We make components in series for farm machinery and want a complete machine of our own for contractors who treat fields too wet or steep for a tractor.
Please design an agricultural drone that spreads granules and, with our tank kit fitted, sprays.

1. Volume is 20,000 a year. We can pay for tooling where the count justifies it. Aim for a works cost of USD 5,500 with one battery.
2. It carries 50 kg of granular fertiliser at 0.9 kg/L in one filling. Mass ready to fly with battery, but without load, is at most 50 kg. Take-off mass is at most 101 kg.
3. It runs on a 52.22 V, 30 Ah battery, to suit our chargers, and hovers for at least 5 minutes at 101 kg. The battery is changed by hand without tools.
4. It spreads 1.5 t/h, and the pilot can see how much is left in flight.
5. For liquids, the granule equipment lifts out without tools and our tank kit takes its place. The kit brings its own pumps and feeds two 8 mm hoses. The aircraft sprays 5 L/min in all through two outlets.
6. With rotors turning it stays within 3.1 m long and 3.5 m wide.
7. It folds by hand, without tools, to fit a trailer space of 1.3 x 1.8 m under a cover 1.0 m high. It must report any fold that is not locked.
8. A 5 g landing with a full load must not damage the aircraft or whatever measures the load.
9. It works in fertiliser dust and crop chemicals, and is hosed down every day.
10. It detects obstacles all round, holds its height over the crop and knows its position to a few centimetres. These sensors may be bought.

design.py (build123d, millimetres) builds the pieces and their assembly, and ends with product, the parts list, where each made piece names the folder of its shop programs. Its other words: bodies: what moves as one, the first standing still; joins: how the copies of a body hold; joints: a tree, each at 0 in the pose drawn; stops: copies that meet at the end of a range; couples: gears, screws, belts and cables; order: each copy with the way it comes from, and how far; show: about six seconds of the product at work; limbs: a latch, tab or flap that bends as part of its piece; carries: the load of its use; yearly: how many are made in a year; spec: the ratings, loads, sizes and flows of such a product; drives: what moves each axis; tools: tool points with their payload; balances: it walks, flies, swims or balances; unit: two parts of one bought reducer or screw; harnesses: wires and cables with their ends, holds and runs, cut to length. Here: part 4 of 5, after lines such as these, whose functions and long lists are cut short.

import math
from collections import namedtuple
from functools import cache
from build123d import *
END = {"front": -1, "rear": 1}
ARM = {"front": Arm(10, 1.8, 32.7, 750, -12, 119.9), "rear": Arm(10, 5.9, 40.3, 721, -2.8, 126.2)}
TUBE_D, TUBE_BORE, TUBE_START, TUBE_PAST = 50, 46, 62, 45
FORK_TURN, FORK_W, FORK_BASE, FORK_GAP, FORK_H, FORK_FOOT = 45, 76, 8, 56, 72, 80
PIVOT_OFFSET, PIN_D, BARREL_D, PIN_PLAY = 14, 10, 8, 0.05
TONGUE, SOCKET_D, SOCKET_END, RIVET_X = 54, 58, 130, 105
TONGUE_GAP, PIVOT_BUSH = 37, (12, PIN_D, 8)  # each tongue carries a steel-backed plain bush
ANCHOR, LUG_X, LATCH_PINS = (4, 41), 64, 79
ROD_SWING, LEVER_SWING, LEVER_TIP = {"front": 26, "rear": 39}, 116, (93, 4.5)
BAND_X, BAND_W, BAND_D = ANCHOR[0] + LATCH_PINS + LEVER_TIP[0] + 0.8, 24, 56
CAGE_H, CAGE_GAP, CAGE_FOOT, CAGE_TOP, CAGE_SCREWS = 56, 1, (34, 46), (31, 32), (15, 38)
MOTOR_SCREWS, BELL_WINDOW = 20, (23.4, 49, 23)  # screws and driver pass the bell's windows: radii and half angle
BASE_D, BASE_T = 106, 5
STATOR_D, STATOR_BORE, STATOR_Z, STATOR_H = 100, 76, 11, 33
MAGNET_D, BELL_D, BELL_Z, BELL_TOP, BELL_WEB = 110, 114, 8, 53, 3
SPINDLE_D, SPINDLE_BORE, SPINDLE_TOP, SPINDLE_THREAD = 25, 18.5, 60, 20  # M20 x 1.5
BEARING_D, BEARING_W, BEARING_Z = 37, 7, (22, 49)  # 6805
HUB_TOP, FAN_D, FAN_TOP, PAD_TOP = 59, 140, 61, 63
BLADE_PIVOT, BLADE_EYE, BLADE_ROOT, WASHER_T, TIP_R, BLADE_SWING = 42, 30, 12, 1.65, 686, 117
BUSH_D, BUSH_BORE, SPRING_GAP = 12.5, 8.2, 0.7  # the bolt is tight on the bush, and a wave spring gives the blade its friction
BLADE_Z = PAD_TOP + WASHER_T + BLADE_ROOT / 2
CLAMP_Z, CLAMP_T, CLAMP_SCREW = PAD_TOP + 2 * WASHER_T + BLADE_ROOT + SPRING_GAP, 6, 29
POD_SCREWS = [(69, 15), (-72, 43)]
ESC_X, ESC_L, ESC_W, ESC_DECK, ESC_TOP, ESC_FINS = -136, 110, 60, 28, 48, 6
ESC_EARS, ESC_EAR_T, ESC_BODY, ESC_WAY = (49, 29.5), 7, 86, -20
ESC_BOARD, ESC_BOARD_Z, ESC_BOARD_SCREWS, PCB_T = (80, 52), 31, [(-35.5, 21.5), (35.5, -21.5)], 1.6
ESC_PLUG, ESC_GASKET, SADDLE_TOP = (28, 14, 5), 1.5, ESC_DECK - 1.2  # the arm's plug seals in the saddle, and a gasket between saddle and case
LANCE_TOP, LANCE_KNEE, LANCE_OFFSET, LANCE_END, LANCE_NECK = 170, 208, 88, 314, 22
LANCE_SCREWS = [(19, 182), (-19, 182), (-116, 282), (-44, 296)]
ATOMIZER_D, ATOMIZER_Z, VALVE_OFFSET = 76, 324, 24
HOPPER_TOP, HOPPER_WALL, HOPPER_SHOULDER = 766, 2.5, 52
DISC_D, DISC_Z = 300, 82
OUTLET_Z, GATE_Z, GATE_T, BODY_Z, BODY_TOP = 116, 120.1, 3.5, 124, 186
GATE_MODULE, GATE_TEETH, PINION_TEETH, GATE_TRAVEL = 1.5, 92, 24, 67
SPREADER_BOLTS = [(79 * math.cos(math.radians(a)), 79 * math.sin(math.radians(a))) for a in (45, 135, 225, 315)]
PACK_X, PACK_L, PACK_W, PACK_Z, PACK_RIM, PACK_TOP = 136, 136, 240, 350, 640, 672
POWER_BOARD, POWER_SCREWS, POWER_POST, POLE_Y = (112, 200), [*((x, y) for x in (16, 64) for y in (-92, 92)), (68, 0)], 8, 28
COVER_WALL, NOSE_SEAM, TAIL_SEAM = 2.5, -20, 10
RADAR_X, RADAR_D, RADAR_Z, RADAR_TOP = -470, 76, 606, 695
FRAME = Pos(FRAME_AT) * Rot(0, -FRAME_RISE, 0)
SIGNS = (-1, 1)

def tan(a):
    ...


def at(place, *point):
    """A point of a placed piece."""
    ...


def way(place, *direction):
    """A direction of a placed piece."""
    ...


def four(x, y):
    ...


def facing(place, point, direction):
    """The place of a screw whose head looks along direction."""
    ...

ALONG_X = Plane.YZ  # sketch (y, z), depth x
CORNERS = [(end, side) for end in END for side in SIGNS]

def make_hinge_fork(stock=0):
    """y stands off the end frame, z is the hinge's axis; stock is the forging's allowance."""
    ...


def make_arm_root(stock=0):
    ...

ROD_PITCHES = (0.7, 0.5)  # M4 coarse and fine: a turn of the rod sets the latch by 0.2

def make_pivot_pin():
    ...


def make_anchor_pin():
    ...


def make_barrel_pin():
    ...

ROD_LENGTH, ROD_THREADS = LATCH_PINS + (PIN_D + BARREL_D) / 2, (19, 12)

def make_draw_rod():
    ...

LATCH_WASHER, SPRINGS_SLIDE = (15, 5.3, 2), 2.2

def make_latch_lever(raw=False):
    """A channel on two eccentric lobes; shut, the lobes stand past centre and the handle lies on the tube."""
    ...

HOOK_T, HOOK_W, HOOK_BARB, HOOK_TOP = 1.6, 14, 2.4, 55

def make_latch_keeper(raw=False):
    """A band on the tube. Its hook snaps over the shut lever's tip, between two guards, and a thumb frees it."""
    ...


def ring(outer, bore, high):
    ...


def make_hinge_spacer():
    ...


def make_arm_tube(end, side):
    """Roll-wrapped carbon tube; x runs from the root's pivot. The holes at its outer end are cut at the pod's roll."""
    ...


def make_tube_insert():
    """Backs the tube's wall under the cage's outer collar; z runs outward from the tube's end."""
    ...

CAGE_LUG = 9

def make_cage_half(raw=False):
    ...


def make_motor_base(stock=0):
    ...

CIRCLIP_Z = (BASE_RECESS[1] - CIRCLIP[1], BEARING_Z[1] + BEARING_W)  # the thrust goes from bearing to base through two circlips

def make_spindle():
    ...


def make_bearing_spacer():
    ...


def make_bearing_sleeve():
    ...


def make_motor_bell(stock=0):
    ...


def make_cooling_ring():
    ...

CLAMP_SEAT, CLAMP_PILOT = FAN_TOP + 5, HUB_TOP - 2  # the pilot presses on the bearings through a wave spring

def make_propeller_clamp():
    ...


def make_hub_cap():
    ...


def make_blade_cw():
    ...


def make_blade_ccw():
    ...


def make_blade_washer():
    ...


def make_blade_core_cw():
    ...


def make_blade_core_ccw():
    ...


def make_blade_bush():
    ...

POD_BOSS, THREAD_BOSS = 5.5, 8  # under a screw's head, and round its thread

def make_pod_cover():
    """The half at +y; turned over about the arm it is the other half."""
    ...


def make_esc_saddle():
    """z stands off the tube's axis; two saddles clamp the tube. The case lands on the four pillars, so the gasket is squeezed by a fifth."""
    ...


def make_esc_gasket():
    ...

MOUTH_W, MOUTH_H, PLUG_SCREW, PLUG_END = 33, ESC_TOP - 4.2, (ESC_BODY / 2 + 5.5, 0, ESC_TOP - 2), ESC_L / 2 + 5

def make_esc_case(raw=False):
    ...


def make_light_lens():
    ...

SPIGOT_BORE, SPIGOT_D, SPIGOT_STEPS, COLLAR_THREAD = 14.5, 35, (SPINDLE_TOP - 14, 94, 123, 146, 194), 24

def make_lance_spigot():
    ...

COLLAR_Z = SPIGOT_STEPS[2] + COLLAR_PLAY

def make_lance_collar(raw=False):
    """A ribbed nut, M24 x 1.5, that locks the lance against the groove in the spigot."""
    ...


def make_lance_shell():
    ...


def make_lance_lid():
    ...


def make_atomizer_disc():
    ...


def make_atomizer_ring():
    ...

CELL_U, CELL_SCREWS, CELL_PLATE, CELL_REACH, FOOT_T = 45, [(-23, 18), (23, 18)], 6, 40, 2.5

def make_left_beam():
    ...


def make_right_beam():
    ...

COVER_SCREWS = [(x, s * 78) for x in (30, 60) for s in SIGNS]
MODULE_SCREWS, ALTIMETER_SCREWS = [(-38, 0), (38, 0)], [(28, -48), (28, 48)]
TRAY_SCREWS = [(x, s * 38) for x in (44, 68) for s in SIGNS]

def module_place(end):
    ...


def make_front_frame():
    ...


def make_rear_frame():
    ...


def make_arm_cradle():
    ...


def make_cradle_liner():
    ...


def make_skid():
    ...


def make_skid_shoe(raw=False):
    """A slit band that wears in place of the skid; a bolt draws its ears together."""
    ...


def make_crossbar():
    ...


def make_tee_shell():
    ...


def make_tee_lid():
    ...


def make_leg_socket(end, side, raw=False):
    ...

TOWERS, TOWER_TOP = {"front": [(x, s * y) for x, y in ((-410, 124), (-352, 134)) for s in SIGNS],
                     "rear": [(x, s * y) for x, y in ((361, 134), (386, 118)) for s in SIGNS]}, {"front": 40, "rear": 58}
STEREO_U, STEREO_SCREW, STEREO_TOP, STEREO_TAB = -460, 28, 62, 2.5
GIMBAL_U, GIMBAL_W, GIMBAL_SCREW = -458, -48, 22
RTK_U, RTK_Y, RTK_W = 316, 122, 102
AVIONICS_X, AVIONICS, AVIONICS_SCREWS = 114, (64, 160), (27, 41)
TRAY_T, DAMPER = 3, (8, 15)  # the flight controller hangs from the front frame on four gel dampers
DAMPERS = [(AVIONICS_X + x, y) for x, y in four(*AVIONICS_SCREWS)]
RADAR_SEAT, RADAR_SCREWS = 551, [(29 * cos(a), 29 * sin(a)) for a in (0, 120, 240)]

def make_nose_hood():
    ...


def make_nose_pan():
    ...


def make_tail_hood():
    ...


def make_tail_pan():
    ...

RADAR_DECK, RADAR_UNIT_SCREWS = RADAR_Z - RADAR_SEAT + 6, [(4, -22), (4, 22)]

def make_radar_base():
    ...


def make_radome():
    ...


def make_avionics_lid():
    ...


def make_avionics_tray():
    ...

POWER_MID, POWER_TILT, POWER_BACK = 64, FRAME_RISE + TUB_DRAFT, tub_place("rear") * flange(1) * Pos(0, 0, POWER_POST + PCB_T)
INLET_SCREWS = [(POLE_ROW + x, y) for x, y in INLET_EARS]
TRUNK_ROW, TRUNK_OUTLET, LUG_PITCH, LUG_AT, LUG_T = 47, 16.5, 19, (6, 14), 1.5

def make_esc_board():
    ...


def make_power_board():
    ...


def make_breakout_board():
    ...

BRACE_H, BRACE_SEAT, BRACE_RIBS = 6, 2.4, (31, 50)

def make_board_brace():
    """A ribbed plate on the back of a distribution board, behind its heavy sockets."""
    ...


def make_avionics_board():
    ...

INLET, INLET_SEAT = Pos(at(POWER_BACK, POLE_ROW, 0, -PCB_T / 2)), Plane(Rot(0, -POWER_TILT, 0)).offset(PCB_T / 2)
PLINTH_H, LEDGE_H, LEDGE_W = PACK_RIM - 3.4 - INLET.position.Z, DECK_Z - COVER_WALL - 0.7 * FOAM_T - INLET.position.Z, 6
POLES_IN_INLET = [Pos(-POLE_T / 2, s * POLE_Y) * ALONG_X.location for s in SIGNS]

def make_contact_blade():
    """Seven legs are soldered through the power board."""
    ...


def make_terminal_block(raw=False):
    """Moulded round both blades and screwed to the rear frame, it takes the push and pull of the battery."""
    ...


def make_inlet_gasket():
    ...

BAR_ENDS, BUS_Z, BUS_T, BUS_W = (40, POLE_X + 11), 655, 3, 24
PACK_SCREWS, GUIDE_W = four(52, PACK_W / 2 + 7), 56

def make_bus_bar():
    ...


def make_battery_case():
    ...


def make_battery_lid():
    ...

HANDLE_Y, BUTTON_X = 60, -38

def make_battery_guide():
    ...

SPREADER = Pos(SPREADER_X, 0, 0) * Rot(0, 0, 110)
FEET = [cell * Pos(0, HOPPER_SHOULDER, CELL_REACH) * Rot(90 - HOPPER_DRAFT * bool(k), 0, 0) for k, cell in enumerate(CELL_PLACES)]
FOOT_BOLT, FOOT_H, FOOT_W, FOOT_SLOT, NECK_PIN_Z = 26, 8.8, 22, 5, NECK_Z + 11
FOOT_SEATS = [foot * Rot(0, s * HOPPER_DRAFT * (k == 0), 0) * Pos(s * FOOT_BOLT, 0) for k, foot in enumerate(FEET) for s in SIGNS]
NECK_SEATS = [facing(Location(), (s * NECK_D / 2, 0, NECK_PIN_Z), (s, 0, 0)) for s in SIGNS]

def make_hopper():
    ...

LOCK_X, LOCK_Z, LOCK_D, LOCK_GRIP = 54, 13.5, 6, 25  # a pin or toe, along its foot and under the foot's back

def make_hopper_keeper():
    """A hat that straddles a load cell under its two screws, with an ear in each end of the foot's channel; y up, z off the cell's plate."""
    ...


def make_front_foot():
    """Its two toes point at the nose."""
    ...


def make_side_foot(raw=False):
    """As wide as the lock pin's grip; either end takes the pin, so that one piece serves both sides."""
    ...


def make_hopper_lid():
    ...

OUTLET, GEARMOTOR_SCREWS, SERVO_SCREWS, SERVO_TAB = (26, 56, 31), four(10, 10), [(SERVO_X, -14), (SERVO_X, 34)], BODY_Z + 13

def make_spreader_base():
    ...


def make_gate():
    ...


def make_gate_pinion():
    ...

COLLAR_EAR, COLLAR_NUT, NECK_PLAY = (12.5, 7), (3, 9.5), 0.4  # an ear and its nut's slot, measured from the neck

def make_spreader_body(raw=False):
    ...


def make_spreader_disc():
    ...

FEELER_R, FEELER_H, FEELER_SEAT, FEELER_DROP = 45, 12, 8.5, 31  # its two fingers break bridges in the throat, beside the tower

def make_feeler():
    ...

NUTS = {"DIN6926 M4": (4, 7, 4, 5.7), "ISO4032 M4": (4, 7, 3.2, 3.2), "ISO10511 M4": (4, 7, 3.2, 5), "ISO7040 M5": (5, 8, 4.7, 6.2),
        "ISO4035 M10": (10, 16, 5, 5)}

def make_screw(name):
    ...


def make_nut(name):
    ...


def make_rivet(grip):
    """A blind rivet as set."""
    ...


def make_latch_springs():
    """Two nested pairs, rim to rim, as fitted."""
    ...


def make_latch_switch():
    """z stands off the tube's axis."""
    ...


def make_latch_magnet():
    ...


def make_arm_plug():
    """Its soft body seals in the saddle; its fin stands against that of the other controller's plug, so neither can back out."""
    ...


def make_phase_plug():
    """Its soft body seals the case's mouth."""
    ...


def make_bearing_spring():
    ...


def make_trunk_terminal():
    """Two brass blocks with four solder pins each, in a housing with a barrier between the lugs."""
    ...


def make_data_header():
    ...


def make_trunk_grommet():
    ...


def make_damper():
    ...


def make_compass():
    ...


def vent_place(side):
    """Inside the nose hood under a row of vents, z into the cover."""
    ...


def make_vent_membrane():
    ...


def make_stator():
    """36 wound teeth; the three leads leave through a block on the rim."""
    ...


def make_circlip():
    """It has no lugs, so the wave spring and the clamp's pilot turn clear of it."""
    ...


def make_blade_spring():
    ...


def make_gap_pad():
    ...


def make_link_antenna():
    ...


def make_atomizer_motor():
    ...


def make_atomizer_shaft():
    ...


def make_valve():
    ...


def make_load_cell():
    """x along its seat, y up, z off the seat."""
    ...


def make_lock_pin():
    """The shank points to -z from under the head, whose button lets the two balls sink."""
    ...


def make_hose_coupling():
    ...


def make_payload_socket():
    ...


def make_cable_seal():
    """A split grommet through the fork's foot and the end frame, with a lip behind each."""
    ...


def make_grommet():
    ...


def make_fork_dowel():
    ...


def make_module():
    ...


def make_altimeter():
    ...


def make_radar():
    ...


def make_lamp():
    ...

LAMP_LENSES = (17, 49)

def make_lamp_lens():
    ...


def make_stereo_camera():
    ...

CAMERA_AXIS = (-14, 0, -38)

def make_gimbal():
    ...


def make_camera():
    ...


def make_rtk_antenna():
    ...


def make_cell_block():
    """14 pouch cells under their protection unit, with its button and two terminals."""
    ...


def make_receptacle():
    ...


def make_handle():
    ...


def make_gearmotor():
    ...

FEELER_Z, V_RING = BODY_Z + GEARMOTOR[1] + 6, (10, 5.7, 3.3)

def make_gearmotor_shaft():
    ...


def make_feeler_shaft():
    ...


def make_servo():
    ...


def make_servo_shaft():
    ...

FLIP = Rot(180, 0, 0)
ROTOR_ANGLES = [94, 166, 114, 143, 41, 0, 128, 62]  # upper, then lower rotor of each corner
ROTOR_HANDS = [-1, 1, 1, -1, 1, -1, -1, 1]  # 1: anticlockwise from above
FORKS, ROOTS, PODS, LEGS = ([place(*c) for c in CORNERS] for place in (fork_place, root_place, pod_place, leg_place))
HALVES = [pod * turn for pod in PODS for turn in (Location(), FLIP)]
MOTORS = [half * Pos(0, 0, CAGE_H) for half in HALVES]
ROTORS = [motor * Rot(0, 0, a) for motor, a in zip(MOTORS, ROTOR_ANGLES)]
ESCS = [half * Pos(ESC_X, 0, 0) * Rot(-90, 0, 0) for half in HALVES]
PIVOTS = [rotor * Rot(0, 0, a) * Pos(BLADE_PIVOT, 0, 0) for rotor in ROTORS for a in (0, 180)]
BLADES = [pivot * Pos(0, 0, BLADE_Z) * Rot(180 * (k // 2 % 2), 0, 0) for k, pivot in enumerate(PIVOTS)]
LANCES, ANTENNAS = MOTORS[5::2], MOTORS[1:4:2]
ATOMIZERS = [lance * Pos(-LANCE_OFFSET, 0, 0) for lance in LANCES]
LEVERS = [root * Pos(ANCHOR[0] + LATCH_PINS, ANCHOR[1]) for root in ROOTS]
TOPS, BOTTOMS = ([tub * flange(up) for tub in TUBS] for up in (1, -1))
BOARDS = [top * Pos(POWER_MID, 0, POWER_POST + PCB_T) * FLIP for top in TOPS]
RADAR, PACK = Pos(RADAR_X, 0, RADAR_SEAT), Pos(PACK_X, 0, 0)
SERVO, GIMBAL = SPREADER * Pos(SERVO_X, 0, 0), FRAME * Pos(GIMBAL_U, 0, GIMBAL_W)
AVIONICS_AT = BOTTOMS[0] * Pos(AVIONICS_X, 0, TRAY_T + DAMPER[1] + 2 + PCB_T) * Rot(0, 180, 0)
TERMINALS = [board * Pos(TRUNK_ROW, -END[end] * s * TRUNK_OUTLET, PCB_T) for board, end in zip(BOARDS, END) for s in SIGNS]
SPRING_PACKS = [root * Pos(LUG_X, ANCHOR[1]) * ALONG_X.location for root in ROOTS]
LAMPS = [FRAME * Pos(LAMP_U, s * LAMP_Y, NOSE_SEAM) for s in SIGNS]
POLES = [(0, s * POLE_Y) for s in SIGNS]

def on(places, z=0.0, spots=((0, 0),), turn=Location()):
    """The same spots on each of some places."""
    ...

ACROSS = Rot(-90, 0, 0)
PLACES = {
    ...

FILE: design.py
    "Cage half": HALVES, "Cage screw": on(HALVES, CAGE_LUG, four(*CAGE_SCREWS)[1::2]),
    "ESC saddle": ESCS, "ESC board": on(ESCS, ESC_BOARD_Z), "ESC board screw": on(ESCS, ESC_BOARD_Z + PCB_T, ESC_BOARD_SCREWS), "Gap pad": ESCS,
    "ESC case": ESCS, "ESC gasket": on(ESCS, SADDLE_TOP), "Arm plug": ESCS, "Phase plug": ESCS, "Plug screw": [esc * Pos(PLUG_SCREW) for esc in ESCS],
    "ESC screw": on(ESCS, ESC_DECK + ESC_EAR_T, four(*ESC_EARS)[::2]), "Red lens": ESCS[:4], "Green lens": ESCS[4:],
    "Motor base": MOTORS, "Spindle": MOTORS, "Stator": MOTORS, "Motor screw": on(MOTORS, BASE_T, four(MOTOR_SCREWS, MOTOR_SCREWS)),
    "Bearing inner ring": [m * Pos(0, 0, z) for m in MOTORS for z in BEARING_Z], "Bearing outer ring": [r * Pos(0, 0, z) for r in ROTORS for z in BEARING_Z],
    "Bearing spacer": on(ROTORS, BEARING_Z[0] + BEARING_W), "Bearing sleeve": on(MOTORS, BEARING_Z[0] + BEARING_W),
    "Circlip": [m * Pos(0, 0, z + 0.05) for m in MOTORS for z in CIRCLIP_Z], "Motor bell": ROTORS, "Magnet ring": on(ROTORS, STATOR_Z - 1),
    "Cooling ring": ROTORS, "Propeller clamp": ROTORS, "Clamp screw": on(ROTORS, CLAMP_SEAT, [(0, s * CLAMP_SCREW) for s in SIGNS]),
    "Hub cap": on(ROTORS[::2], CLAMP_Z + CLAMP_T), "Bearing spring": on(ROTORS, CIRCLIP_Z[1]),
    **{f"{piece} {sense}": [b for k, b in enumerate(BLADES) if ROTOR_HANDS[k // 2] == hand]
       for piece in ("Blade", "Blade core") for sense, hand in (("CW", -1), ("CCW", 1))},
    "Blade washer": [p * Pos(0, 0, z) for p in PIVOTS for z in (PAD_TOP, CLAMP_Z - SPRING_GAP - WASHER_T)],
    "Blade bush": on(PIVOTS, PAD_TOP), "Blade spring": on(PIVOTS, CLAMP_Z, turn=FLIP), "Blade bolt": on(PIVOTS, CLAMP_Z + CLAMP_T),
    "Pod cover": HALVES, "Pod screw": on([half * ACROSS for half in HALVES], POD_BOSS, [(x, -z) for x, z in POD_SCREWS]),
    "Link antenna": ANTENNAS, "Lance spigot": LANCES, "Lance collar": LANCES, "Lance shell": LANCES, "Lance lid": LANCES, "Valve": LANCES,
    "Lance screw": on([lance * ACROSS for lance in LANCES], POD_BOSS, [(x, -z) for x, z in LANCE_SCREWS]),
    "Atomizer motor": ATOMIZERS, "Atomizer shaft": ATOMIZERS, "Atomizer disc": on(ATOMIZERS, ATOMIZER_Z), "Atomizer ring": on(ATOMIZERS, ATOMIZER_Z),
    "Atomizer nut": on(ATOMIZERS, ATOMIZER_Z + 4),
    "Breakout board": BOARDS[:1], "Power board": BOARDS[1:], "Board post": on(TOPS, 0, POWER_SCREWS) + on(TOPS[1], 0, INLET_SCREWS),
    "Board brace": on(TOPS, POWER_POST + PCB_T, [(POWER_MID, 0)]), "Board screw": on(TOPS, POWER_POST + PCB_T + BRACE_SEAT, POWER_SCREWS),
    "Terminal block": [INLET], "Contact blade": [INLET * pole for pole in POLES_IN_INLET], "Data header": [INLET], "Inlet gasket": on(INLET, LEDGE_H),
    "Inlet screw": on(POWER_BACK, BRACE_SEAT, INLET_SCREWS), "Trunk terminal": TERMINALS,
    "Lug screw": on([terminal * ALONG_X.location for terminal in TERMINALS], LUG_AT[0] + LUG_T, [(s * LUG_PITCH / 2, LUG_AT[1]) for s in SIGNS]),
    "Radio module": [module_place("front")], "RTK receiver": [module_place("rear")], "Module screw": on([module_place(end) for end in END], 3, MODULE_SCREWS),
    "Height radar": BOTTOMS[1:], "Height radar screw": on(BOTTOMS[1], 3, ALTIMETER_SCREWS),
    "Nose hood": [FRAME], "Nose pan": [FRAME], "Tail hood": [FRAME], "Tail pan": [FRAME], "Pan screw": on(BOTTOMS, COVER_WALL, COVER_SCREWS),
    "Hood screw": [p for end in END for p in on(FRAME, TOWER_TOP[end] - COVER_WALL, TOWERS[end], FLIP)],
    "Avionics board": [AVIONICS_AT], "Avionics lid": on(AVIONICS_AT, PCB_T), "Avionics screw": on(AVIONICS_AT, 0, four(*AVIONICS_SCREWS), FLIP),
    "Avionics tray": BOTTOMS[:1], "Tray screw": on(BOTTOMS[0], TRAY_T, TRAY_SCREWS), "Damper": on(BOTTOMS[0], TRAY_T, DAMPERS),
    "Compass": on(RADAR, RADAR_DECK - 2.5), "Vent membrane": [vent_place(s) for s in SIGNS],
    "Radar base": [RADAR], "Radar": on(RADAR, RADAR_DECK), "Radome": on(RADAR, RADAR_Z - RADAR_SEAT),
    "Radar screw": on(RADAR, RADAR_DECK - 2.5, RADAR_UNIT_SCREWS, FLIP), "Radar base screw": on(RADAR, -COVER_WALL, RADAR_SCREWS, FLIP),
    "Lamp": LAMPS, "Lamp lens": [facing(lamp, (3, 0, z), (-1, 0, 0)) for lamp in LAMPS for z in LAMP_LENSES],
    "Lamp screw": on(LAMPS, -COVER_WALL, [(22, 0)], FLIP),
    "Stereo camera": [FRAME], "Stereo screw": on(FRAME, STEREO_TOP - STEREO_TAB, [(STEREO_U, s * STEREO_SCREW) for s in SIGNS], FLIP),
    "Gimbal": [GIMBAL], "Camera": [GIMBAL * Pos(CAMERA_AXIS)], "Gimbal screw": on(GIMBAL, COVER_WALL, [(0, s * GIMBAL_SCREW) for s in SIGNS]),
    "RTK antenna": on(FRAME, RTK_W, [(RTK_U, s * RTK_Y) for s in SIGNS]), "RTK nut": on(FRAME, RTK_W - COVER_WALL, [(RTK_U, s * RTK_Y) for s in SIGNS], FLIP),
    "Battery case": [PACK], "Battery lid": [PACK], "Cell block": [PACK], "Receptacle": [PACK], "Bus bar": on(PACK, BUS_Z, POLES),
    "Bus screw": on(PACK, BUS_Z + BUS_T, [(x, y) for x in BAR_ENDS for _, y in POLES]), "Battery screw": on(PACK, PACK_RIM - 3, PACK_SCREWS, FLIP),
    "Handle": on(PACK, PACK_TOP), "Handle screw": on(PACK, PACK_TOP - 2.5, [(0, s * HANDLE_Y) for s in SIGNS], FLIP),
    "Hopper": [Location()], "Front foot": FEET[:1], "Side foot": FEET[1:], "Foot bolt": on(FOOT_SEATS, FOOT_T),
    "Foot nut": on(FOOT_SEATS, -HOPPER_WALL, turn=FLIP),
    "Lock pin": [foot * Pos(side * LOCK_X, FOOT_W / 2 - (LOCK_Z - 4) * tan(0.7), LOCK_Z) * ACROSS for foot, side in zip(FEET[1:], SIGNS)],
    "Hopper lid": [Location()], "Spreader body": [SPREADER], "Spreader base": [SPREADER],
    "Collar bolt": on([SPREADER * seat for seat in NECK_SEATS], COLLAR_EAR[0] + 0.02),
    "Collar nut": on([SPREADER * seat for seat in NECK_SEATS], COLLAR_NUT[1], turn=FLIP),
    "Spreader screw": on(SPREADER, OUTLET_Z + 1, SPREADER_BOLTS, FLIP), "Gate": on(SPREADER, GATE_Z),
    "Gate pinion": on(SERVO, GATE_Z, turn=Rot(0, 0, 180 / PINION_TEETH)),
    "Servo": [SERVO], "Servo shaft": [SERVO * Rot(0, 0, 180 / PINION_TEETH)], "Servo screw": on(SPREADER, SERVO_TAB + 2.5, SERVO_SCREWS),
    "Gear motor": [SPREADER], "Gear motor shaft": [SPREADER], "Gear motor screw": on(SPREADER, BODY_Z - 3, GEARMOTOR_SCREWS, FLIP),
    "Spreader disc": on(SPREADER, DISC_Z), "Disc washer": on(SPREADER, DISC_Z - 1.2), "Disc screw": on(SPREADER, DISC_Z - 1.2, turn=FLIP),
    "Feeler": on(SPREADER, FEELER_Z), "Feeler shaft": [SPREADER], "Feeler seal": on(SPREADER, FEELER_Z - V_RING[2]),
    "Feeler screw": on(SPREADER, FEELER_Z + FEELER_H),
}

# Machine screws without a lock nut come with a patch of thread locker, which has no piece or join here
FASTENERS = {
    "Beam screw": "ISO4762 M6x20", "Fork screw": "ISO4762 M6x16", "Cradle screw": "ISO4762 M4x8", "Load cell screw": "ISO4762 M4x14",
    "Guide screw": "ISO4762 M4x8",
    "Coupling screw": "ISO4762 M4x8", "Tee bolt": "ISO4762 M4x40", "Tee nut": "ISO10511 M4", "Socket screw": "ISO4762 M5x12", "Leg bolt": "ISO4762 M5x40",
    "Leg nut": "ISO7040 M5",
    "Pivot screw": "ISO7380-2 M5x10", "Anchor screw": "ISO7380-2 M5x10", "Cage screw": "ISO4762 M5x20", "ESC board screw": "TAPPING 2.9x9.5",
    "ESC screw": "ISO4762 M4x70",
    "Motor screw": "ISO4762 M5x16", "Clamp screw": "ISO4762 M6x16", "Blade bolt": "ISO7380 M8x35", "Pod screw": "TAPPING 3.5x13",
    "Lance screw": "TAPPING 3.5x13",
    "Atomizer nut": "ISO10511 M4", "Board screw": "ISO7380 M4x16", "Inlet screw": "ISO7380 M4x16", "Lug screw": "ISO7380 M6x10",
    "Module screw": "ISO4762 M4x8", "Tray screw": "ISO7380 M4x8", "Plug screw": "ISO7380 M3x8", "Shoe bolt": "ISO4762 M4x16", "Shoe nut": "ISO10511 M4",
    "Height radar screw": "ISO4762 M4x8", "Pan screw": "ISO7380 M4x8", "Hood screw": "TAPPING 3.5x9.5", "Avionics screw": "ISO7380 M3x8",
    "Radar screw": "ISO4762 M3x8",
    "Radar base screw": "TAPPING 3.5x13", "Lamp screw": "ISO4762 M4x10", "Stereo screw": "TAPPING 3.5x9.5", "Gimbal screw": "ISO4762 M3x8",
    "RTK nut": "ISO4035 M10",
    "Bus screw": "ISO7380 M6x12", "Battery screw": "TAPPING 3.5x13", "Handle screw": "ISO7380 M5x10", "Spreader screw": "TAPPING 3.5x19",
    "Servo screw": "TAPPING 3.5x13",
    "Gear motor screw": "ISO4762 M3x8", "Disc screw": "ISO7380 M5x12", "Collar bolt": "ISO4762 M5x16", "Collar nut": "ISO7040 M5",
    "Rod nut": "ISO4032 M4", "Foot bolt": "ISO7380 M4x12", "Foot nut": "DIN6926 M4", "Feeler screw": "ISO7380 M3x8"}


def copies(name, piece=None):
    if piece is None:
        piece = make_nut(FASTENERS[name]) if FASTENERS[name] in NUTS else make_screw(FASTENERS[name])
    return [place * piece for place in PLACES[name]]


if __name__ == "__main__":
    assembly = Compound(children=[
        *copies("Front frame", make_front_frame()),  # Front frame
        *copies("Rear frame", make_rear_frame()),  # Rear frame
        *copies("Left beam", make_left_beam()),  # Left beam
        *copies("Right beam", make_right_beam()),  # Right beam
        *copies("Beam screw"),  # Beam screw
        *copies("Grommet", make_grommet()),  # Grommet
        *copies("Trunk grommet", make_trunk_grommet()),  # Trunk grommet
        *copies("Fork dowel", make_fork_dowel()),  # Fork dowel
        *copies("Hinge fork", make_hinge_fork()),  # Hinge fork
        *copies("Fork screw"),  # Fork screw
        *copies("Arm cradle", make_arm_cradle()),  # Arm cradle
        *copies("Cradle screw"),  # Cradle screw
        *copies("Cradle liner", make_cradle_liner()),  # Cradle liner
        *copies("Load cell", make_load_cell()),  # Load cell
        *copies("Hopper keeper", make_hopper_keeper()),  # Hopper keeper
        *copies("Load cell screw"),  # Load cell screw
        *copies("Battery guide", make_battery_guide()),  # Battery guide
        *copies("Guide screw"),  # Guide screw
        *copies("Hose coupling", make_hose_coupling()),  # Hose coupling
        *copies("Payload socket", make_payload_socket()),  # Payload socket
        *copies("Coupling screw"),  # Coupling screw
        *copies("Cable seal", make_cable_seal()),  # Cable seal
        *copies("Skid", make_skid()),  # Skid
        *copies("Skid shoe", make_skid_shoe()),  # Skid shoe
        *copies("Shoe bolt"),  # Shoe bolt
        *copies("Shoe nut"),  # Shoe nut
        *copies("Tee shell", make_tee_shell()),  # Tee shell
        *copies("Tee lid", make_tee_lid()),  # Tee lid
        *copies("Crossbar", make_crossbar()),  # Crossbar
        *copies("Tee bolt"),  # Tee bolt
        *copies("Tee nut"),  # Tee nut
        *copies("Front left socket", make_leg_socket("front", -1)),  # Front left socket
        *copies("Front right socket", make_leg_socket("front", 1)),  # Front right socket
        *copies("Rear left socket", make_leg_socket("rear", -1)),  # Rear left socket
        *copies("Rear right socket", make_leg_socket("rear", 1)),  # Rear right socket
        *copies("Socket screw"),  # Socket screw
        *copies("Leg bolt"),  # Leg bolt
        *copies("Leg nut"),  # Leg nut
        *copies("Arm root", make_arm_root()),  # Arm root
        *copies("Front left tube", make_arm_tube("front", -1)),  # Front left tube
        *copies("Front right tube", make_arm_tube("front", 1)),  # Front right tube
        *copies("Rear left tube", make_arm_tube("rear", -1)),  # Rear left tube
        *copies("Rear right tube", make_arm_tube("rear", 1)),  # Rear right tube
        *copies("Tube rivet", make_rivet((SOCKET_D - TUBE_BORE) / 2)),  # Tube rivet
        *copies("Tube insert", make_tube_insert()),  # Tube insert
        *copies("Pivot bush", ring(*PIVOT_BUSH)),  # Pivot bush
        *copies("Hinge spacer", make_hinge_spacer()),  # Hinge spacer
        *copies("Pivot pin", make_pivot_pin()),  # Pivot pin
        *copies("Pivot screw"),  # Pivot screw
        *copies("Anchor pin", make_anchor_pin()),  # Anchor pin
        *copies("Anchor screw"),  # Anchor screw
        *copies("Draw rod", make_draw_rod()),  # Draw rod
        *copies("Rod nut"),  # Rod nut
        *copies("Barrel pin", make_barrel_pin()),  # Barrel pin
        *copies("Latch lever", make_latch_lever()),  # Latch lever
        *copies("Latch washer", ring(*LATCH_WASHER)),  # Latch washer
        *copies("Latch springs", make_latch_springs()),  # Latch springs
        *copies("Latch magnet", make_latch_magnet()),  # Latch magnet
        *copies("Latch keeper", make_latch_keeper()),  # Latch keeper
        *copies("Keeper rivet", make_rivet((BAND_D - TUBE_BORE) / 2)),  # Keeper rivet
        *copies("Latch switch", make_latch_switch()),  # Latch switch
        *copies("Cage half", make_cage_half()),  # Cage half
        *copies("Cage screw"),  # Cage screw
        *copies("ESC saddle", make_esc_saddle()),  # ESC saddle
        *copies("ESC board", make_esc_board()),  # ESC board
        *copies("ESC board screw"),  # ESC board screw
        *copies("Gap pad", make_gap_pad()),  # Gap pad
        *copies("ESC case", make_esc_case()),  # ESC case
        *copies("ESC screw"),  # ESC screw
        *copies("ESC gasket", make_esc_gasket()),  # ESC gasket
        *copies("Arm plug", make_arm_plug()),  # Arm plug
        *copies("Phase plug", make_phase_plug()),  # Phase plug
        *copies("Plug screw"),  # Plug screw
        *copies("Red lens", make_light_lens()),  # Red lens
        *copies("Green lens", make_light_lens()),  # Green lens
        *copies("Motor base", make_motor_base()),  # Motor base
        *copies("Spindle", make_spindle()),  # Spindle
        *copies("Stator", make_stator()),  # Stator
        *copies("Motor screw"),  # Motor screw
        *copies("Bearing inner ring", ring(28.8, SPINDLE_D, BEARING_W)),  # Bearing inner ring
        *copies("Bearing outer ring", ring(BEARING_D, 29.2, BEARING_W)),  # Bearing outer ring
        *copies("Bearing spacer", make_bearing_spacer()),  # Bearing spacer
        *copies("Bearing sleeve", make_bearing_sleeve()),  # Bearing sleeve
        *copies("Circlip", make_circlip()),  # Circlip
        *copies("Motor bell", make_motor_bell()),  # Motor bell
        *copies("Magnet ring", ring(MAGNET_D, STATOR_D + 1, STATOR_H + 2)),  # Magnet ring
        *copies("Cooling ring", make_cooling_ring()),  # Cooling ring
        *copies("Bearing spring", make_bearing_spring()),  # Bearing spring
        *copies("Propeller clamp", make_propeller_clamp()),  # Propeller clamp
        *copies("Clamp screw"),  # Clamp screw
        *copies("Hub cap", make_hub_cap()),  # Hub cap
        *copies("Blade CW", make_blade_cw()),  # Blade CW
        *copies("Blade CCW", make_blade_ccw()),  # Blade CCW
        *copies("Blade core CW", make_blade_core_cw()),  # Blade core CW
        *copies("Blade core CCW", make_blade_core_ccw()),  # Blade core CCW
        *copies("Blade washer", make_blade_washer()),  # Blade washer
        *copies("Blade bush", make_blade_bush()),  # Blade bush
        *copies("Blade spring", make_blade_spring()),  # Blade spring
        *copies("Blade bolt"),  # Blade bolt
        *copies("Pod cover", make_pod_cover()),  # Pod cover
        *copies("Pod screw"),  # Pod screw
        *copies("Link antenna", make_link_antenna()),  # Link antenna
        *copies("Lance spigot", make_lance_spigot()),  # Lance spigot
        *copies("Lance collar", make_lance_collar()),  # Lance collar
        *copies("Lance shell", make_lance_shell()),  # Lance shell
        *copies("Lance lid", make_lance_lid()),  # Lance lid
        *copies("Valve", make_valve()),  # Valve
        *copies("Lance screw"),  # Lance screw
        *copies("Atomizer motor", make_atomizer_motor()),  # Atomizer motor
        *copies("Atomizer shaft", make_atomizer_shaft()),  # Atomizer shaft
        *copies("Atomizer disc", make_atomizer_disc()),  # Atomizer disc
        *copies("Atomizer ring", make_atomizer_ring()),  # Atomizer ring
        *copies("Atomizer nut"),  # Atomizer nut
        *copies("Breakout board", make_breakout_board()),  # Breakout board
        *copies("Power board", make_power_board()),  # Power board
        *copies("Board post", ring(8, 4.3, POWER_POST)),  # Board post
        *copies("Board brace", make_board_brace()),  # Board brace
        *copies("Board screw"),  # Board screw
        *copies("Contact blade", make_contact_blade()),  # Contact blade
        *copies("Terminal block", make_terminal_block()),  # Terminal block
        *copies("Data header", make_data_header()),  # Data header
        *copies("Inlet gasket", make_inlet_gasket()),  # Inlet gasket
        *copies("Inlet screw"),  # Inlet screw
        *copies("Trunk terminal", make_trunk_terminal()),  # Trunk terminal
        *copies("Lug screw"),  # Lug screw
        *copies("Radio module", make_module()),  # Radio module
        *copies("RTK receiver", make_module()),  # RTK receiver
        *copies("Module screw"),  # Module screw
        *copies("Height radar", make_altimeter()),  # Height radar
        *copies("Height radar screw"),  # Height radar screw
        *copies("Nose hood", make_nose_hood()),  # Nose hood
        *copies("Nose pan", make_nose_pan()),  # Nose pan
        *copies("Tail hood", make_tail_hood()),  # Tail hood
        *copies("Tail pan", make_tail_pan()),  # Tail pan
        *copies("Pan screw"),  # Pan screw
        *copies("Hood screw"),  # Hood screw
        *copies("Avionics board", make_avionics_board()),  # Avionics board
        *copies("Avionics lid", make_avionics_lid()),  # Avionics lid
        *copies("Avionics screw"),  # Avionics screw
        *copies("Avionics tray", make_avionics_tray()),  # Avionics tray
        *copies("Tray screw"),  # Tray screw
        *copies("Damper", make_damper()),  # Damper
        *copies("Compass", make_compass()),  # Compass
        *copies("Vent membrane", make_vent_membrane()),  # Vent membrane
        *copies("Radar base", make_radar_base()),  # Radar base
        *copies("Radar", make_radar()),  # Radar
        *copies("Radome", make_radome()),  # Radome
        *copies("Radar screw"),  # Radar screw
        *copies("Radar base screw"),  # Radar base screw
        *copies("Lamp", make_lamp()),  # Lamp
        *copies("Lamp lens", make_lamp_lens()),  # Lamp lens
        *copies("Lamp screw"),  # Lamp screw
        *copies("Stereo camera", make_stereo_camera()),  # Stereo camera
        *copies("Stereo screw"),  # Stereo screw
        *copies("Gimbal", make_gimbal()),  # Gimbal
        *copies("Camera", make_camera()),  # Camera
        *copies("Gimbal screw"),  # Gimbal screw
        *copies("RTK antenna", make_rtk_antenna()),  # RTK antenna
        *copies("RTK nut"),  # RTK nut
        *copies("Battery case", make_battery_case()),  # Battery case
        *copies("Battery lid", make_battery_lid()),  # Battery lid
        *copies("Cell block", make_cell_block()),  # Cell block
        *copies("Receptacle", make_receptacle()),  # Receptacle
        *copies("Bus bar", make_bus_bar()),  # Bus bar
        *copies("Bus screw"),  # Bus screw
        *copies("Battery screw"),  # Battery screw
        *copies("Handle", make_handle()),  # Handle
        *copies("Handle screw"),  # Handle screw
        *copies("Hopper", make_hopper()),  # Hopper
        *copies("Front foot", make_front_foot()),  # Front foot
        *copies("Side foot", make_side_foot()),  # Side foot
        *copies("Foot bolt"),  # Foot bolt
        *copies("Foot nut"),  # Foot nut
        *copies("Lock pin", make_lock_pin()),  # Lock pin
        *copies("Hopper lid", make_hopper_lid()),  # Hopper lid
        *copies("Spreader body", make_spreader_body()),  # Spreader body
        *copies("Spreader base", make_spreader_base()),  # Spreader base
        *copies("Collar bolt"),  # Collar bolt
        *copies("Collar nut"),  # Collar nut
        *copies("Spreader screw"),  # Spreader screw
        *copies("Gate", make_gate()),  # Gate
        *copies("Gate pinion", make_gate_pinion()),  # Gate pinion
        *copies("Servo", make_servo()),  # Servo
        *copies("Servo shaft", make_servo_shaft()),  # Servo shaft
        *copies("Servo screw"),  # Servo screw
        *copies("Gear motor", make_gearmotor()),  # Gear motor
        *copies("Gear motor shaft", make_gearmotor_shaft()),  # Gear motor shaft
        *copies("Gear motor screw"),  # Gear motor screw
        *copies("Spreader disc", make_spreader_disc()),  # Spreader disc
        *copies("Disc washer", ring(15, 5.3, 1.2)),  # Disc washer
        *copies("Disc screw"),  # Disc screw
        *copies("Feeler", make_feeler()),  # Feeler
        *copies("Feeler shaft", make_feeler_shaft()),  # Feeler shaft
        *copies("Feeler seal", ring(*V_RING)),  # Feeler seal
        *copies("Feeler screw"),  # Feeler screw
    ])


# ---------------------------------------------------------------- the product
def every(*names):
    return [f"{name}-{k + 1}" for name in names for k in range(len(PLACES[name]))]


def share(k, count, *names):
    """The copies that belong to the k-th of count like units."""
    return [copy for name in names for copy in every(name)[k * len(PLACES[name]) // count:(k + 1) * len(PLACES[name]) // count]]


def place_of(copy):
    name, _, number = copy.rpartition("-")
    return PLACES[name][int(number) - 1]


def listed(vector, digits=3):
    return [round(v, digits) for v in vector]


def blade_copy(k, piece="Blade"):
    hand = ROTOR_HANDS[k // 2]
    return f"{piece} {'CCW' if hand > 0 else 'CW'}-{2 * ROTOR_HANDS[:k // 2].count(hand) + k % 2 + 1}"


NYLON, DIE_CAST, STAINLESS = "PA6-GF30", "aluminium A380", "stainless steel 304"
BLACK, COATED, DARK, GREY = "#1b1c1e plastic", "#1d1e20 paint", "#34363a plastic", "#a3a7ad plastic"
MADE = [
    (DIE_CAST, COATED, ["Front frame", "Rear frame", "Arm root", "Latch lever", "Motor base", "Propeller clamp", "Front left socket", "Front right socket",
                        "Rear left socket", "Rear right socket"]),
    (DIE_CAST, "#34363a paint", ["Motor bell", "ESC case"]), (DIE_CAST, "aluminium", ["Cage half", "Avionics lid"]),
    ("aluminium 6063-T6", COATED, ["Left beam", "Right beam", "Crossbar"]), ("aluminium 5052-H32", "aluminium", ["Avionics tray"]),
    ("aluminium 5052-H32", COATED, ["Hopper keeper"]),
    ("aluminium 6061-T6", COATED, ["Hinge fork", "Lance spigot", "Skid"]), ("aluminium 6061-T6", "aluminium", ["Bearing spacer", "Bearing sleeve"]),
    ("stainless steel 420", "stainless steel", ["Pivot pin", "Anchor pin", "Barrel pin", "Draw rod"]), ("stainless steel 303", "stainless steel", ["Spindle"]),
    ("sintered stainless steel", "stainless steel", ["Blade bush", "Gate pinion"]), ("copper", "copper", ["Bus bar"]), ("copper", "gold", ["Contact blade"]),
    (NYLON, BLACK, ["Blade CW", "Blade CCW", "Blade core CW", "Blade core CCW"]),
    (NYLON, BLACK, ["Arm cradle", "Battery guide", "Board brace", "Tube insert", "Front foot", "Side foot", "Tee shell", "Tee lid", "ESC saddle",
                    "Cooling ring", "Lance collar", "Lance shell", "Lance lid", "Spreader body", "Spreader base", "Spreader disc", "Feeler"]),
    ("acetal (POM)", BLACK, ["Atomizer disc", "Atomizer ring", "Gate", "Hinge spacer", "Latch keeper"]), ("acetal (POM)", "#d8d2bc plastic", ["Blade washer"]),
    ("TPE", "black rubber", ["Cradle liner"]), ("TPU", "black rubber", ["Skid shoe"]), ("rubber EPDM", "black rubber", ["ESC gasket"]),
    ("foam", "black rubber", ["Inlet gasket"]), ("PBT-GF30 V0", BLACK, ["Terminal block"]),
    ("PP", "#26272a plastic", ["Pod cover"]), ("PP", "#4a4c50 plastic", ["Hopper lid"]), ("HDPE", "#dedce0 plastic", ["Hopper"]),
    ("ASA", "#26272a plastic", ["Hub cap"]),
    ("ASA", GREY, ["Nose hood", "Nose pan", "Tail hood", "Tail pan", "Radome"]), ("ASA", "#55585d plastic", ["Radar base"]),
    ("PC-ABS V0", DARK, ["Battery case", "Battery lid"])]


def thread(d, pitch, start, end, male=False):
    return {"male": male, "d": d, "pitch": pitch, "from": list(start), "to": list(end)}


def tapped(d, pitch, spots, z0, z1):
    return [thread(d, pitch, (*p, z0), (*p, z1)) for p in spots]


def bought(name, grams, finish=BLACK, material="PA6-GF30", **more):  # a unit of several materials takes that of its case
    return {"bought": name, "grams": grams, "finish": finish, "material": material, **more}


MAIN_MOTOR, SPRAY_MOTOR = "frameless outrunner motor 10033, 48 rpm/V, 52 V 4000 W", "sealed brushless motor with driver, 52 V 150 W, 14000 rpm"
GEAR_MOTOR = "brushless planetary gear motor 42 x 85 with driver, 52 V 250 W, 1000 rpm below and 50 rpm above"
SERVO_UNIT = "sealed servo 12 V, 270 degrees, 1.5 N m"
GIMBAL_UNIT, LAMP_UNIT, ALLOY = "gimbal servo motor with camera head 12 V 4 W", "twin LED spot lamp 12 V 4 W", "aluminium 6061-T6"
PIECES = {name: {"folder": name.lower().replace(" ", "_"), "material": material, "finish": finish} for material, finish, names in MADE for name in names}
PIECES |= {name: {"folder": name.lower().replace(" ", "_"), "material": "FR4", "finish": "green plastic"}
           for name in ("ESC board", "Power board", "Breakout board", "Avionics board")}
PIECES |= {name: {"folder": "light_lens", "material": "PC", "finish": colour}
           for name, colour in (("Red lens", "#f0283c plastic"), ("Green lens", "#22e0a0 plastic"))}
PIECES |= {name: {"bought": size, "finish": "stainless steel", "material": STAINLESS} for name, size in FASTENERS.items()}
PIECES |= {
    **{f"{end.title()} {side} tube": bought(f"carbon fibre tube 50 x 46 with an insulating glass outer ply, {ARM[end].length + TUBE_PAST - TUBE_START} long, "
                                            f"drilled for the {side}", grams, "#202124 plastic", "carbon fibre")
       for end, grams in zip(END, (334, 321)) for side in ("left", "right")},
    **{name: bought("stainless blind rivet ISO 15983 4 x 10, grip 4.5 to 6.5", 1.3, "stainless steel", STAINLESS, set=True)
       for name in ("Tube rivet", "Keeper rivet")},
    "Pivot bush": bought("wrapped stainless plain bush with PTFE lining ISO 3547 10 x 12 x 8", 2, "stainless steel", STAINLESS),
    "Latch springs": bought("disc springs 15 x 5.2 x 0.7, two pairs in series, free height 3.9, 1400 N at 3.2", 3.4, "stainless steel",
                            "stainless spring steel 301"),
    "Latch washer": bought("heavy washer DIN 7349 M5, hardened", 2.4, "stainless steel", "stainless steel 420"), "Latch magnet": {"bought": "MAGNET 6x3"},
    "Latch switch": bought("sealed reed switch 8 mm with leads, normally open", 2, material="PBT-GF30"),
    "Arm plug": bought("sealed angled plug 2 + 8 way, 80 V 90 A, soft body", 12, "black rubber", "TPE"),
    "Phase plug": bought("sealed plug 3 way, 80 V 100 A, soft body with an M3 insert", 14, "black rubber", "TPE",
                         threads=tapped(3, 0.5, [PLUG_SCREW[:2]], MOUTH_H, MOUTH_H - 7)),
    "Bearing spring": bought("nested wave spring 36.5 x 32.5, free height 2.5, 300 N at 1", 1.2, "stainless steel", "stainless spring steel 301",
                             flexible=True),
    "Trunk terminal": bought("two-pole board terminal for M6 lugs, 200 A", 34, material="brass C360",
                             threads=[thread(6, 1, *((LUG_AT[0] - deep, s * LUG_PITCH / 2, LUG_AT[1]) for deep in (0, 11))) for s in SIGNS]),
    "Data header": bought("4-way battery signal header, gold-plated", 3, material="PBT-GF30 V0"),
    "Trunk grommet": bought("split grommet 25 x 19 for cables of 14 and 5", 2, "black rubber", "rubber EPDM"),
    "Damper": bought("silicone gel bobbin damper 8 x 15, M3 stud and insert, 0.25 N/mm", 1.5, "#7f9fc0 plastic", "silicone",
                     threads=[thread(3, 0.5, (0, 0, 0), (0, 0, -TRAY_T), True), *tapped(3, 0.5, [(0, 0)], DAMPER[1], DAMPER[1] - 5.5)]),
    "Compass": bought("potted three-axis compass with CAN, 12 V 0.3 W", 6, DARK, "ASA"),
    "Vent membrane": bought("self-adhesive vent membrane 74 x 26 on nylon fleece, IP67", 0.6, "#26272a plastic", "PA6"),
    "Bearing inner ring": {"bought": "BEARING 6805"}, "Bearing outer ring": {"bought": "BEARING 6805"},
    "Stator": bought(MAIN_MOTOR, 760, "copper", "electrical steel M270-35A"), "Magnet ring": bought(MAIN_MOTOR, 370, "steel", "mild steel S235"),
    "Circlip": bought("constant-section retaining ring 25 x 1.2 without lugs, for a groove 23.9 x 1.3", 2, "blackened steel", "spring steel", flexible=True),
    "Gap pad": bought("thermal gap pad 18 x 42 x 1, 6 W/m K", 2.4, "#7f9fc0 plastic", "silicone"),
    "Board post": bought("nylon spacer 8 x 4.3 x 8", 0.4, "white plastic", "PA6"),
    "Load cell": bought("side-mounted load cell 50 kg with amplifier, 12 V, in a rigid case, button travel 0.35 at 50 kg", 110, COATED, ALLOY),
    "Lock pin": bought(f"self-locking ball-lock pin {LOCK_D} x {LOCK_GRIP} with push button", 14, "blackened steel", "stainless steel 17-4PH"),
    "Hose coupling": bought("shut-off hose coupling 8 mm on a bracket", 14),
    "Payload socket": bought("sealed 8-way socket M17 with leads, on a bracket", 22),
    "Cable seal": bought("split grommet 25 x 15", 5, "black rubber", "rubber EPDM"),
    "Link antenna": bought("dipole antenna 2.4 and 5.8 GHz with SMA socket, M20 stud", 35,
                           threads=[thread(SPINDLE_THREAD, 1.5, (0, 0, SPINDLE_TOP), (0, 0, SPINDLE_TOP - 12), True)]),
    "Atomizer motor": bought(SPRAY_MOTOR, 140, COATED, ALLOY), "Valve": bought("diaphragm anti-drip valve for 8 mm hose", 9, material="PP"),
    "Atomizer shaft": bought(SPRAY_MOTOR, 7, "stainless steel", STAINLESS, threads=[thread(4, 0.7, (0, 0, ATOMIZER_Z + 3.5), (0, 0, ATOMIZER_Z + 11), True)]),
    "Radio module": bought("radio link module 12 V 6 W", 85, DARK, ALLOY), "RTK receiver": bought("dual-antenna RTK receiver 12 V 2 W", 75, DARK, ALLOY),
    "RTK antenna": bought("RTK helix antenna with SMA socket, M10 stud", 30, GREY, "ASA", threads=[thread(10, 1.5, (0, 0, 0), (0, 0, -10), True)]),
    "Radar": bought("all-round phased-array radar 12 V 10 W", 230, DARK, ALLOY, threads=tapped(3, 0.5, RADAR_UNIT_SCREWS, 0, 8)),
    "Height radar": bought("downward and rearward radar 12 V 4 W", 190, DARK, "ASA"), "Stereo camera": bought("stereo camera 12 V 3 W", 60, BLACK, ALLOY),
    "Lamp": bought(LAMP_UNIT, 75, "#2a2b2e paint", ALLOY, threads=tapped(4, 0.7, [(22, 0)], 0, 10)),
    "Lamp lens": bought("LED collimator lens 20", 1, "chrome", "PC"),
    "Gimbal": bought(GIMBAL_UNIT, 85, "#62666b plastic", ALLOY, threads=tapped(3, 0.5, [(0, s * GIMBAL_SCREW) for s in SIGNS], 0, -7)),
    "Camera": bought(GIMBAL_UNIT, 55, DARK, ALLOY),
    "Cell block": bought("lithium pouch cell block 14S 52.22 V 30 Ah with protection, thermistors, CAN fuel gauge, fuse and power switch", 10600,
                         "aluminium", ALLOY, threads=tapped(6, 1, [(BAR_ENDS[0], y) for _, y in POLES], BUS_Z, BUS_Z - 11)),
    "Receptacle": bought("sprung blade receptacle 2 + 4 way, contacts floating 1 mm, 60 V 400 A, 700 A for 30 s", 130, material="PBT-GF30 V0",
                         threads=tapped(6, 1, [(BAR_ENDS[1], y) for _, y in POLES], BUS_Z, BUS_Z - 11)),
    "Handle": bought("bridge handle 120, M5", 40, threads=tapped(5, 0.8, [(0, s * HANDLE_Y) for s in SIGNS], 0, 10)),
    "Gear motor": bought(GEAR_MOTOR, 560, "steel", "steel C45", threads=tapped(3, 0.5, GEARMOTOR_SCREWS, BODY_Z, BODY_Z + 8)),
    "Gear motor shaft": bought(GEAR_MOTOR, 49, "stainless steel", STAINLESS, threads=tapped(5, 0.8, [(0, 0)], DISC_Z + 0.3, DISC_Z + 14)),
    "Feeler shaft": bought(GEAR_MOTOR, 17, "stainless steel", STAINLESS, threads=tapped(3, 0.5, [(0, 0)], FEELER_Z + FEELER_SEAT, FEELER_Z + 1)),
    "Feeler seal": bought("V-ring for a 6 mm shaft", 0.2, "black rubber", "rubber NBR"),
    "Servo": bought(SERVO_UNIT, 62, COATED, ALLOY), "Servo shaft": bought(SERVO_UNIT, 4, "steel", "steel C45"),
    "Grommet": bought("open grommet 19 x 14", 1.5, "black rubber", "rubber EPDM"), "Fork dowel": {"bought": "ISO2338 6x16"},
    "Blade spring": bought("wave spring 24 x 17 x 0.3, free height 2.5, 90 N at 0.7", 0.6, "stainless steel", "stainless spring steel 301", flexible=True),
    "Disc washer": bought("washer ISO 7093 M5", 1.5, "stainless steel", STAINLESS),
    "Foot nut": bought("flanged lock nut DIN 6926 M4", 1.4, "stainless steel", STAINLESS, threads=tapped(4, 0.7, [(0, 0)], 0, NUTS["DIN6926 M4"][3])),
    **{name: bought("flanged button head screw ISO 7380-2 M5x10", 2.6, "stainless steel", STAINLESS, threads=[thread(5, 0.8, (0, 0, 0), (0, 0, -10), True)])
       for name in ("Pivot screw", "Anchor screw")}}
PIECES["Spindle"]["threads"] = tapped(SPINDLE_THREAD, 1.5, [(0, 0)], SPINDLE_TOP, SPINDLE_TOP - 18)
PIECES["Lance spigot"]["threads"] = [thread(SPINDLE_THREAD, 1.5, (0, 0, SPINDLE_TOP), (0, 0, SPIGOT_STEPS[0]), True),
                                     thread(COLLAR_THREAD, 1.5, (0, 0, SPIGOT_STEPS[2]), (0, 0, SPIGOT_STEPS[3]), True)]
PIECES["Lance collar"]["threads"] = tapped(COLLAR_THREAD, 1.5, [(0, 0)], COLLAR_Z, COLLAR_Z + 14)
PIECES["Draw rod"]["threads"] = [thread(4, pitch, (0, 0, a), (0, 0, b), True)
                                 for pitch, a, b in zip(ROD_PITCHES, (ROD_THREADS[0], ROD_LENGTH - ROD_THREADS[1]), (0, ROD_LENGTH))]
for pin, across, level, pitch in zip(("Anchor pin", "Barrel pin"), (PIN_D, BARREL_D), (-FORK_H / 2, 0), ROD_PITCHES):
    PIECES[pin]["threads"] = [thread(4, pitch, (across / 2, 0, level), (-across / 2, 0, level))]

CORNER_NAMES = ["front left", "front right", "rear left", "rear right"]
ROTOR_NAMES = [f"{corner} {level} rotor" for corner in CORNER_NAMES for level in ("upper", "lower")]
BLADE_NAMES = [f"{rotor[:-6]} blade {ab}" for rotor in ROTOR_NAMES for ab in "ab"]
TUBES, SOCKETS = ([f"{corner.capitalize()} {piece}-1" for corner in CORNER_NAMES] for piece in ("tube", "socket"))
LENSES, HUBS = every("Red lens", "Green lens"), {"front": "Breakout board-1", "rear": "Power board-1"}
bodies, joints, joins, stops, drives, hooks = {"frame": every("Front frame")}, [], [], [], [], []


def hinge(name, parent, members, place, axis=(0, 0, 1), **more):
    bodies[name] = members
    joints.append({"name": name, "type": "hinge", "on": parent, "moves": name, "at": listed(place.position), "axis": listed(way(place, *axis), 7), **more})


def drive(joint, fixed, moving, rated, peak, rpm):
    drives.append({"joint": joint, "by": [fixed, moving], "rated": rated, "peak": peak, "speed": 6 * rpm})


def rotor_turn(m, splay):
    """The turn that points a rotor's folded blades at the frame, splay degrees off their arm."""
    return round(90 - math.copysign(splay, way(MOTORS[m], 0, 1, 0).dot(way(ROOTS[m // 2], 0, 1, 0))) - ROTOR_ANGLES[m])


def unlatched(k, moves=4):
    """The first moves that open an arm's latch."""
    return {f"{CORNER_NAMES[k]} {name}": value for name, value in list(LATCH_MOVES.items())[:moves]}


def stowed(k):
    """Latch open, and the four blades of an arm folded."""
    pose = unlatched(k)
    for m in (2 * k, 2 * k + 1):
        pose |= {ROTOR_NAMES[m]: rotor_turn(m, PASS_SPLAY if m in (5, 7) else STOW_SPLAY), BLADE_NAMES[2 * m]: 90, BLADE_NAMES[2 * m + 1]: -90}
    return pose


def before_folding(k):
    """A front arm folds first, under the rear arm of its side."""
    return stowed(k % 2) | stowed(k % 2 + 2) | ({f"{CORNER_NAMES[k - 2]} arm": ARM["front"].fold} if k > 1 else {})


LATCH_MOVES, STOW_SPLAY, PASS_SPLAY = {"hook": 9, "lever": 100, "springs": SPRINGS_SLIDE, "rod": 18}, 6, 45

for k, (corner, (end, side)) in enumerate(zip(CORNER_NAMES, CORNERS)):
    n, arm = k + 1, f"{corner} arm"
    fixed = [TUBES[k], *LENSES[2 * k:2 * k + 2], *share(k, 4, "Arm root", "Tube rivet", "Cage half", "Cage screw", "ESC saddle", "ESC board", "ESC board screw",
        "Gap pad", "ESC case", "ESC screw", "Motor base", "Spindle", "Stator", "Motor screw", "Bearing inner ring", "Bearing sleeve", "Circlip", "Pod cover",
        "Pod screw", "Pivot bush", "Tube insert", "Latch keeper", "Keeper rivet", "Latch switch", "ESC gasket", "Arm plug", "Phase plug", "Plug screw")]
    fixed += share(k, 2, "Link antenna") if end == "front" else share(k - 2, 2, "Lance spigot", "Lance collar", "Lance shell", "Lance lid", "Lance screw",
        "Valve", "Atomizer motor")
    hinge(arm, "frame", fixed, ROOTS[k] * Pos(0, -PIVOT_OFFSET), (0, 0, -1), range=[0, ARM[end].fold], after=before_folding(k),
          holds_by=[f"Latch washer-{2 * n - 1}", f"Arm root-{n}"])
    hinge(f"{corner} rod", "frame", share(k, 4, "Anchor pin", "Anchor screw", "Draw rod", "Rod nut", "Barrel pin"), ROOTS[k] * Pos(ANCHOR),
          range=[0, ROD_SWING[end]], after=unlatched(k, 3), holds_by=[f"Latch washer-{2 * n - 1}", f"Arm root-{n}"])
    hinge(f"{corner} lever", f"{corner} rod", share(k, 4, "Latch lever", "Latch magnet"), LEVERS[k], range=[0, LEVER_SWING], after=unlatched(k, 1),
          holds_by=[f"Latch lever-{n}", f"Latch keeper-{n}"])
    bodies[f"{corner} springs"] = share(k, 4, "Latch washer", "Latch springs")
    joints.append({"name": f"{corner} springs", "type": "slide", "on": f"{corner} rod", "moves": f"{corner} springs", "at": listed(SPRING_PACKS[k].position),
                   "axis": listed(way(ROOTS[k], 1, 0, 0), 7), "range": [0, SPRINGS_SLIDE], "after": unlatched(k, 2),
                   "holds_by": [f"Latch washer-{2 * n}", f"Latch lever-{n}"]})
    hooks.append({"name": f"{corner} hook", "of": f"Latch keeper-{n}", "box": [[BAND_X - 4, 30, -HOOK_W / 2 - 1], [BAND_X + 4, HOOK_TOP + 1, HOOK_W / 2 + 1]],
                  "at": listed(at(ROOTS[k], BAND_X + HOOK_T / 2, 30, 0)), "axis": listed(way(ROOTS[k], 0, 0, -1)), "range": [0, LATCH_MOVES["hook"]]})
    stops += [{"joint": arm, "at": 0, "between": [f"Arm root-{n}", f"Hinge fork-{n}"]},
              {"joint": arm, "at": ARM[end].fold, "between": [TUBES[k], f"Cradle liner-{n}"]},
              {"joint": f"{corner} lever", "at": 0, "between": [f"Latch lever-{n}", TUBES[k]]}]
    joins += [[TUBES[k], f"Arm root-{n}", "glue"], [f"Cable seal-{n}", f"Hinge fork-{n}", "press"], [f"Hub cap-{n}", f"Propeller clamp-{2 * n - 1}", "glue"],
              [f"Cradle liner-{n}", f"Arm cradle-{n}", "glue"], *([c, f"{end.title()} frame-1", "press"] for c in share(k, 4, "Fork dowel")),
              *([c, TUBES[k], "clamp"] for c in share(k, 4, "Cage half", "ESC saddle")), *([c, f"Arm root-{n}", "press"] for c in share(k, 4, "Pivot bush")),
              *([c, TUBES[k], "glue"] for c in share(k, 4, "Tube insert", "Latch switch")), [f"Latch magnet-{n}", f"Latch lever-{n}", "glue"],
              *([c, TUBES[k], "stake"] for c in share(k, 4, "Tube rivet", "Keeper rivet"))]
for m, rotor in enumerate(ROTOR_NAMES):
    n = m + 1
    turning = share(m, 8, "Motor bell", "Magnet ring", "Bearing outer ring", "Bearing spacer", "Cooling ring", "Propeller clamp", "Clamp screw", "Blade bush",
                    "Blade washer", "Blade spring", "Blade bolt", "Bearing spring")
    hinge(rotor, f"{CORNER_NAMES[m // 2]} arm", turning + [f"Hub cap-{m // 2 + 1}"] * (n % 2), MOTORS[m])
    drive(rotor, f"Stator-{n}", f"Magnet ring-{n}", 15, 15, 2500)  # without blades; with them the current limit is reached at about 1850 rpm
    joins += [[f"Spindle-{n}", f"Motor base-{n}", "press"], [f"Stator-{n}", f"Motor base-{n}", "glue"], [f"Magnet ring-{n}", f"Motor bell-{n}", "glue"],
              [LENSES[m], f"ESC case-{n}", "glue"], [f"Gap pad-{n}", f"ESC case-{n}", "glue"], [f"Arm plug-{n}", f"ESC saddle-{n}", "press"],
              *([c, f"Motor bell-{n}", "press"] for c in share(m, 8, "Bearing outer ring")),
              *([c, f"Spindle-{n}", "press"] for c in share(m, 8, "Bearing inner ring")), *([c, f"Spindle-{n}", "snap"] for c in share(m, 8, "Circlip"))]
    for b in (2 * m, 2 * m + 1):
        shots = [blade_copy(b), blade_copy(b, "Blade core")]
        hinge(BLADE_NAMES[b], rotor, shots, PIVOTS[b] * Pos(0, 0, BLADE_Z), range=[-BLADE_SWING, BLADE_SWING], holds_by=[f"Blade washer-{2 * b + 2}", shots[0]])
        joins.append([*shots, "overmould"])
for n, side in ((1, "left"), (2, "right")):
    hinge(f"{side} atomizer", f"rear {side} arm", share(n - 1, 2, "Atomizer shaft", "Atomizer disc", "Atomizer ring", "Atomizer nut"),
          ATOMIZERS[n - 1] * Pos(0, 0, LANCE_END))
    drive(f"{side} atomizer", f"Atomizer motor-{n}", f"Atomizer shaft-{n}", 0.1, 0.2, 14000)
    joins += [[f"Atomizer ring-{n}", f"Atomizer disc-{n}", "weld"],
              *([f"Lance {half}-{n}", f"{held}-{n}", "clamp"] for half in ("shell", "lid") for held in ("Lance spigot", "Atomizer motor", "Valve"))]
hinge("disc", "frame", every("Gear motor shaft", "Spreader disc", "Disc washer", "Disc screw"), SPREADER * Pos(0, 0, BODY_Z))
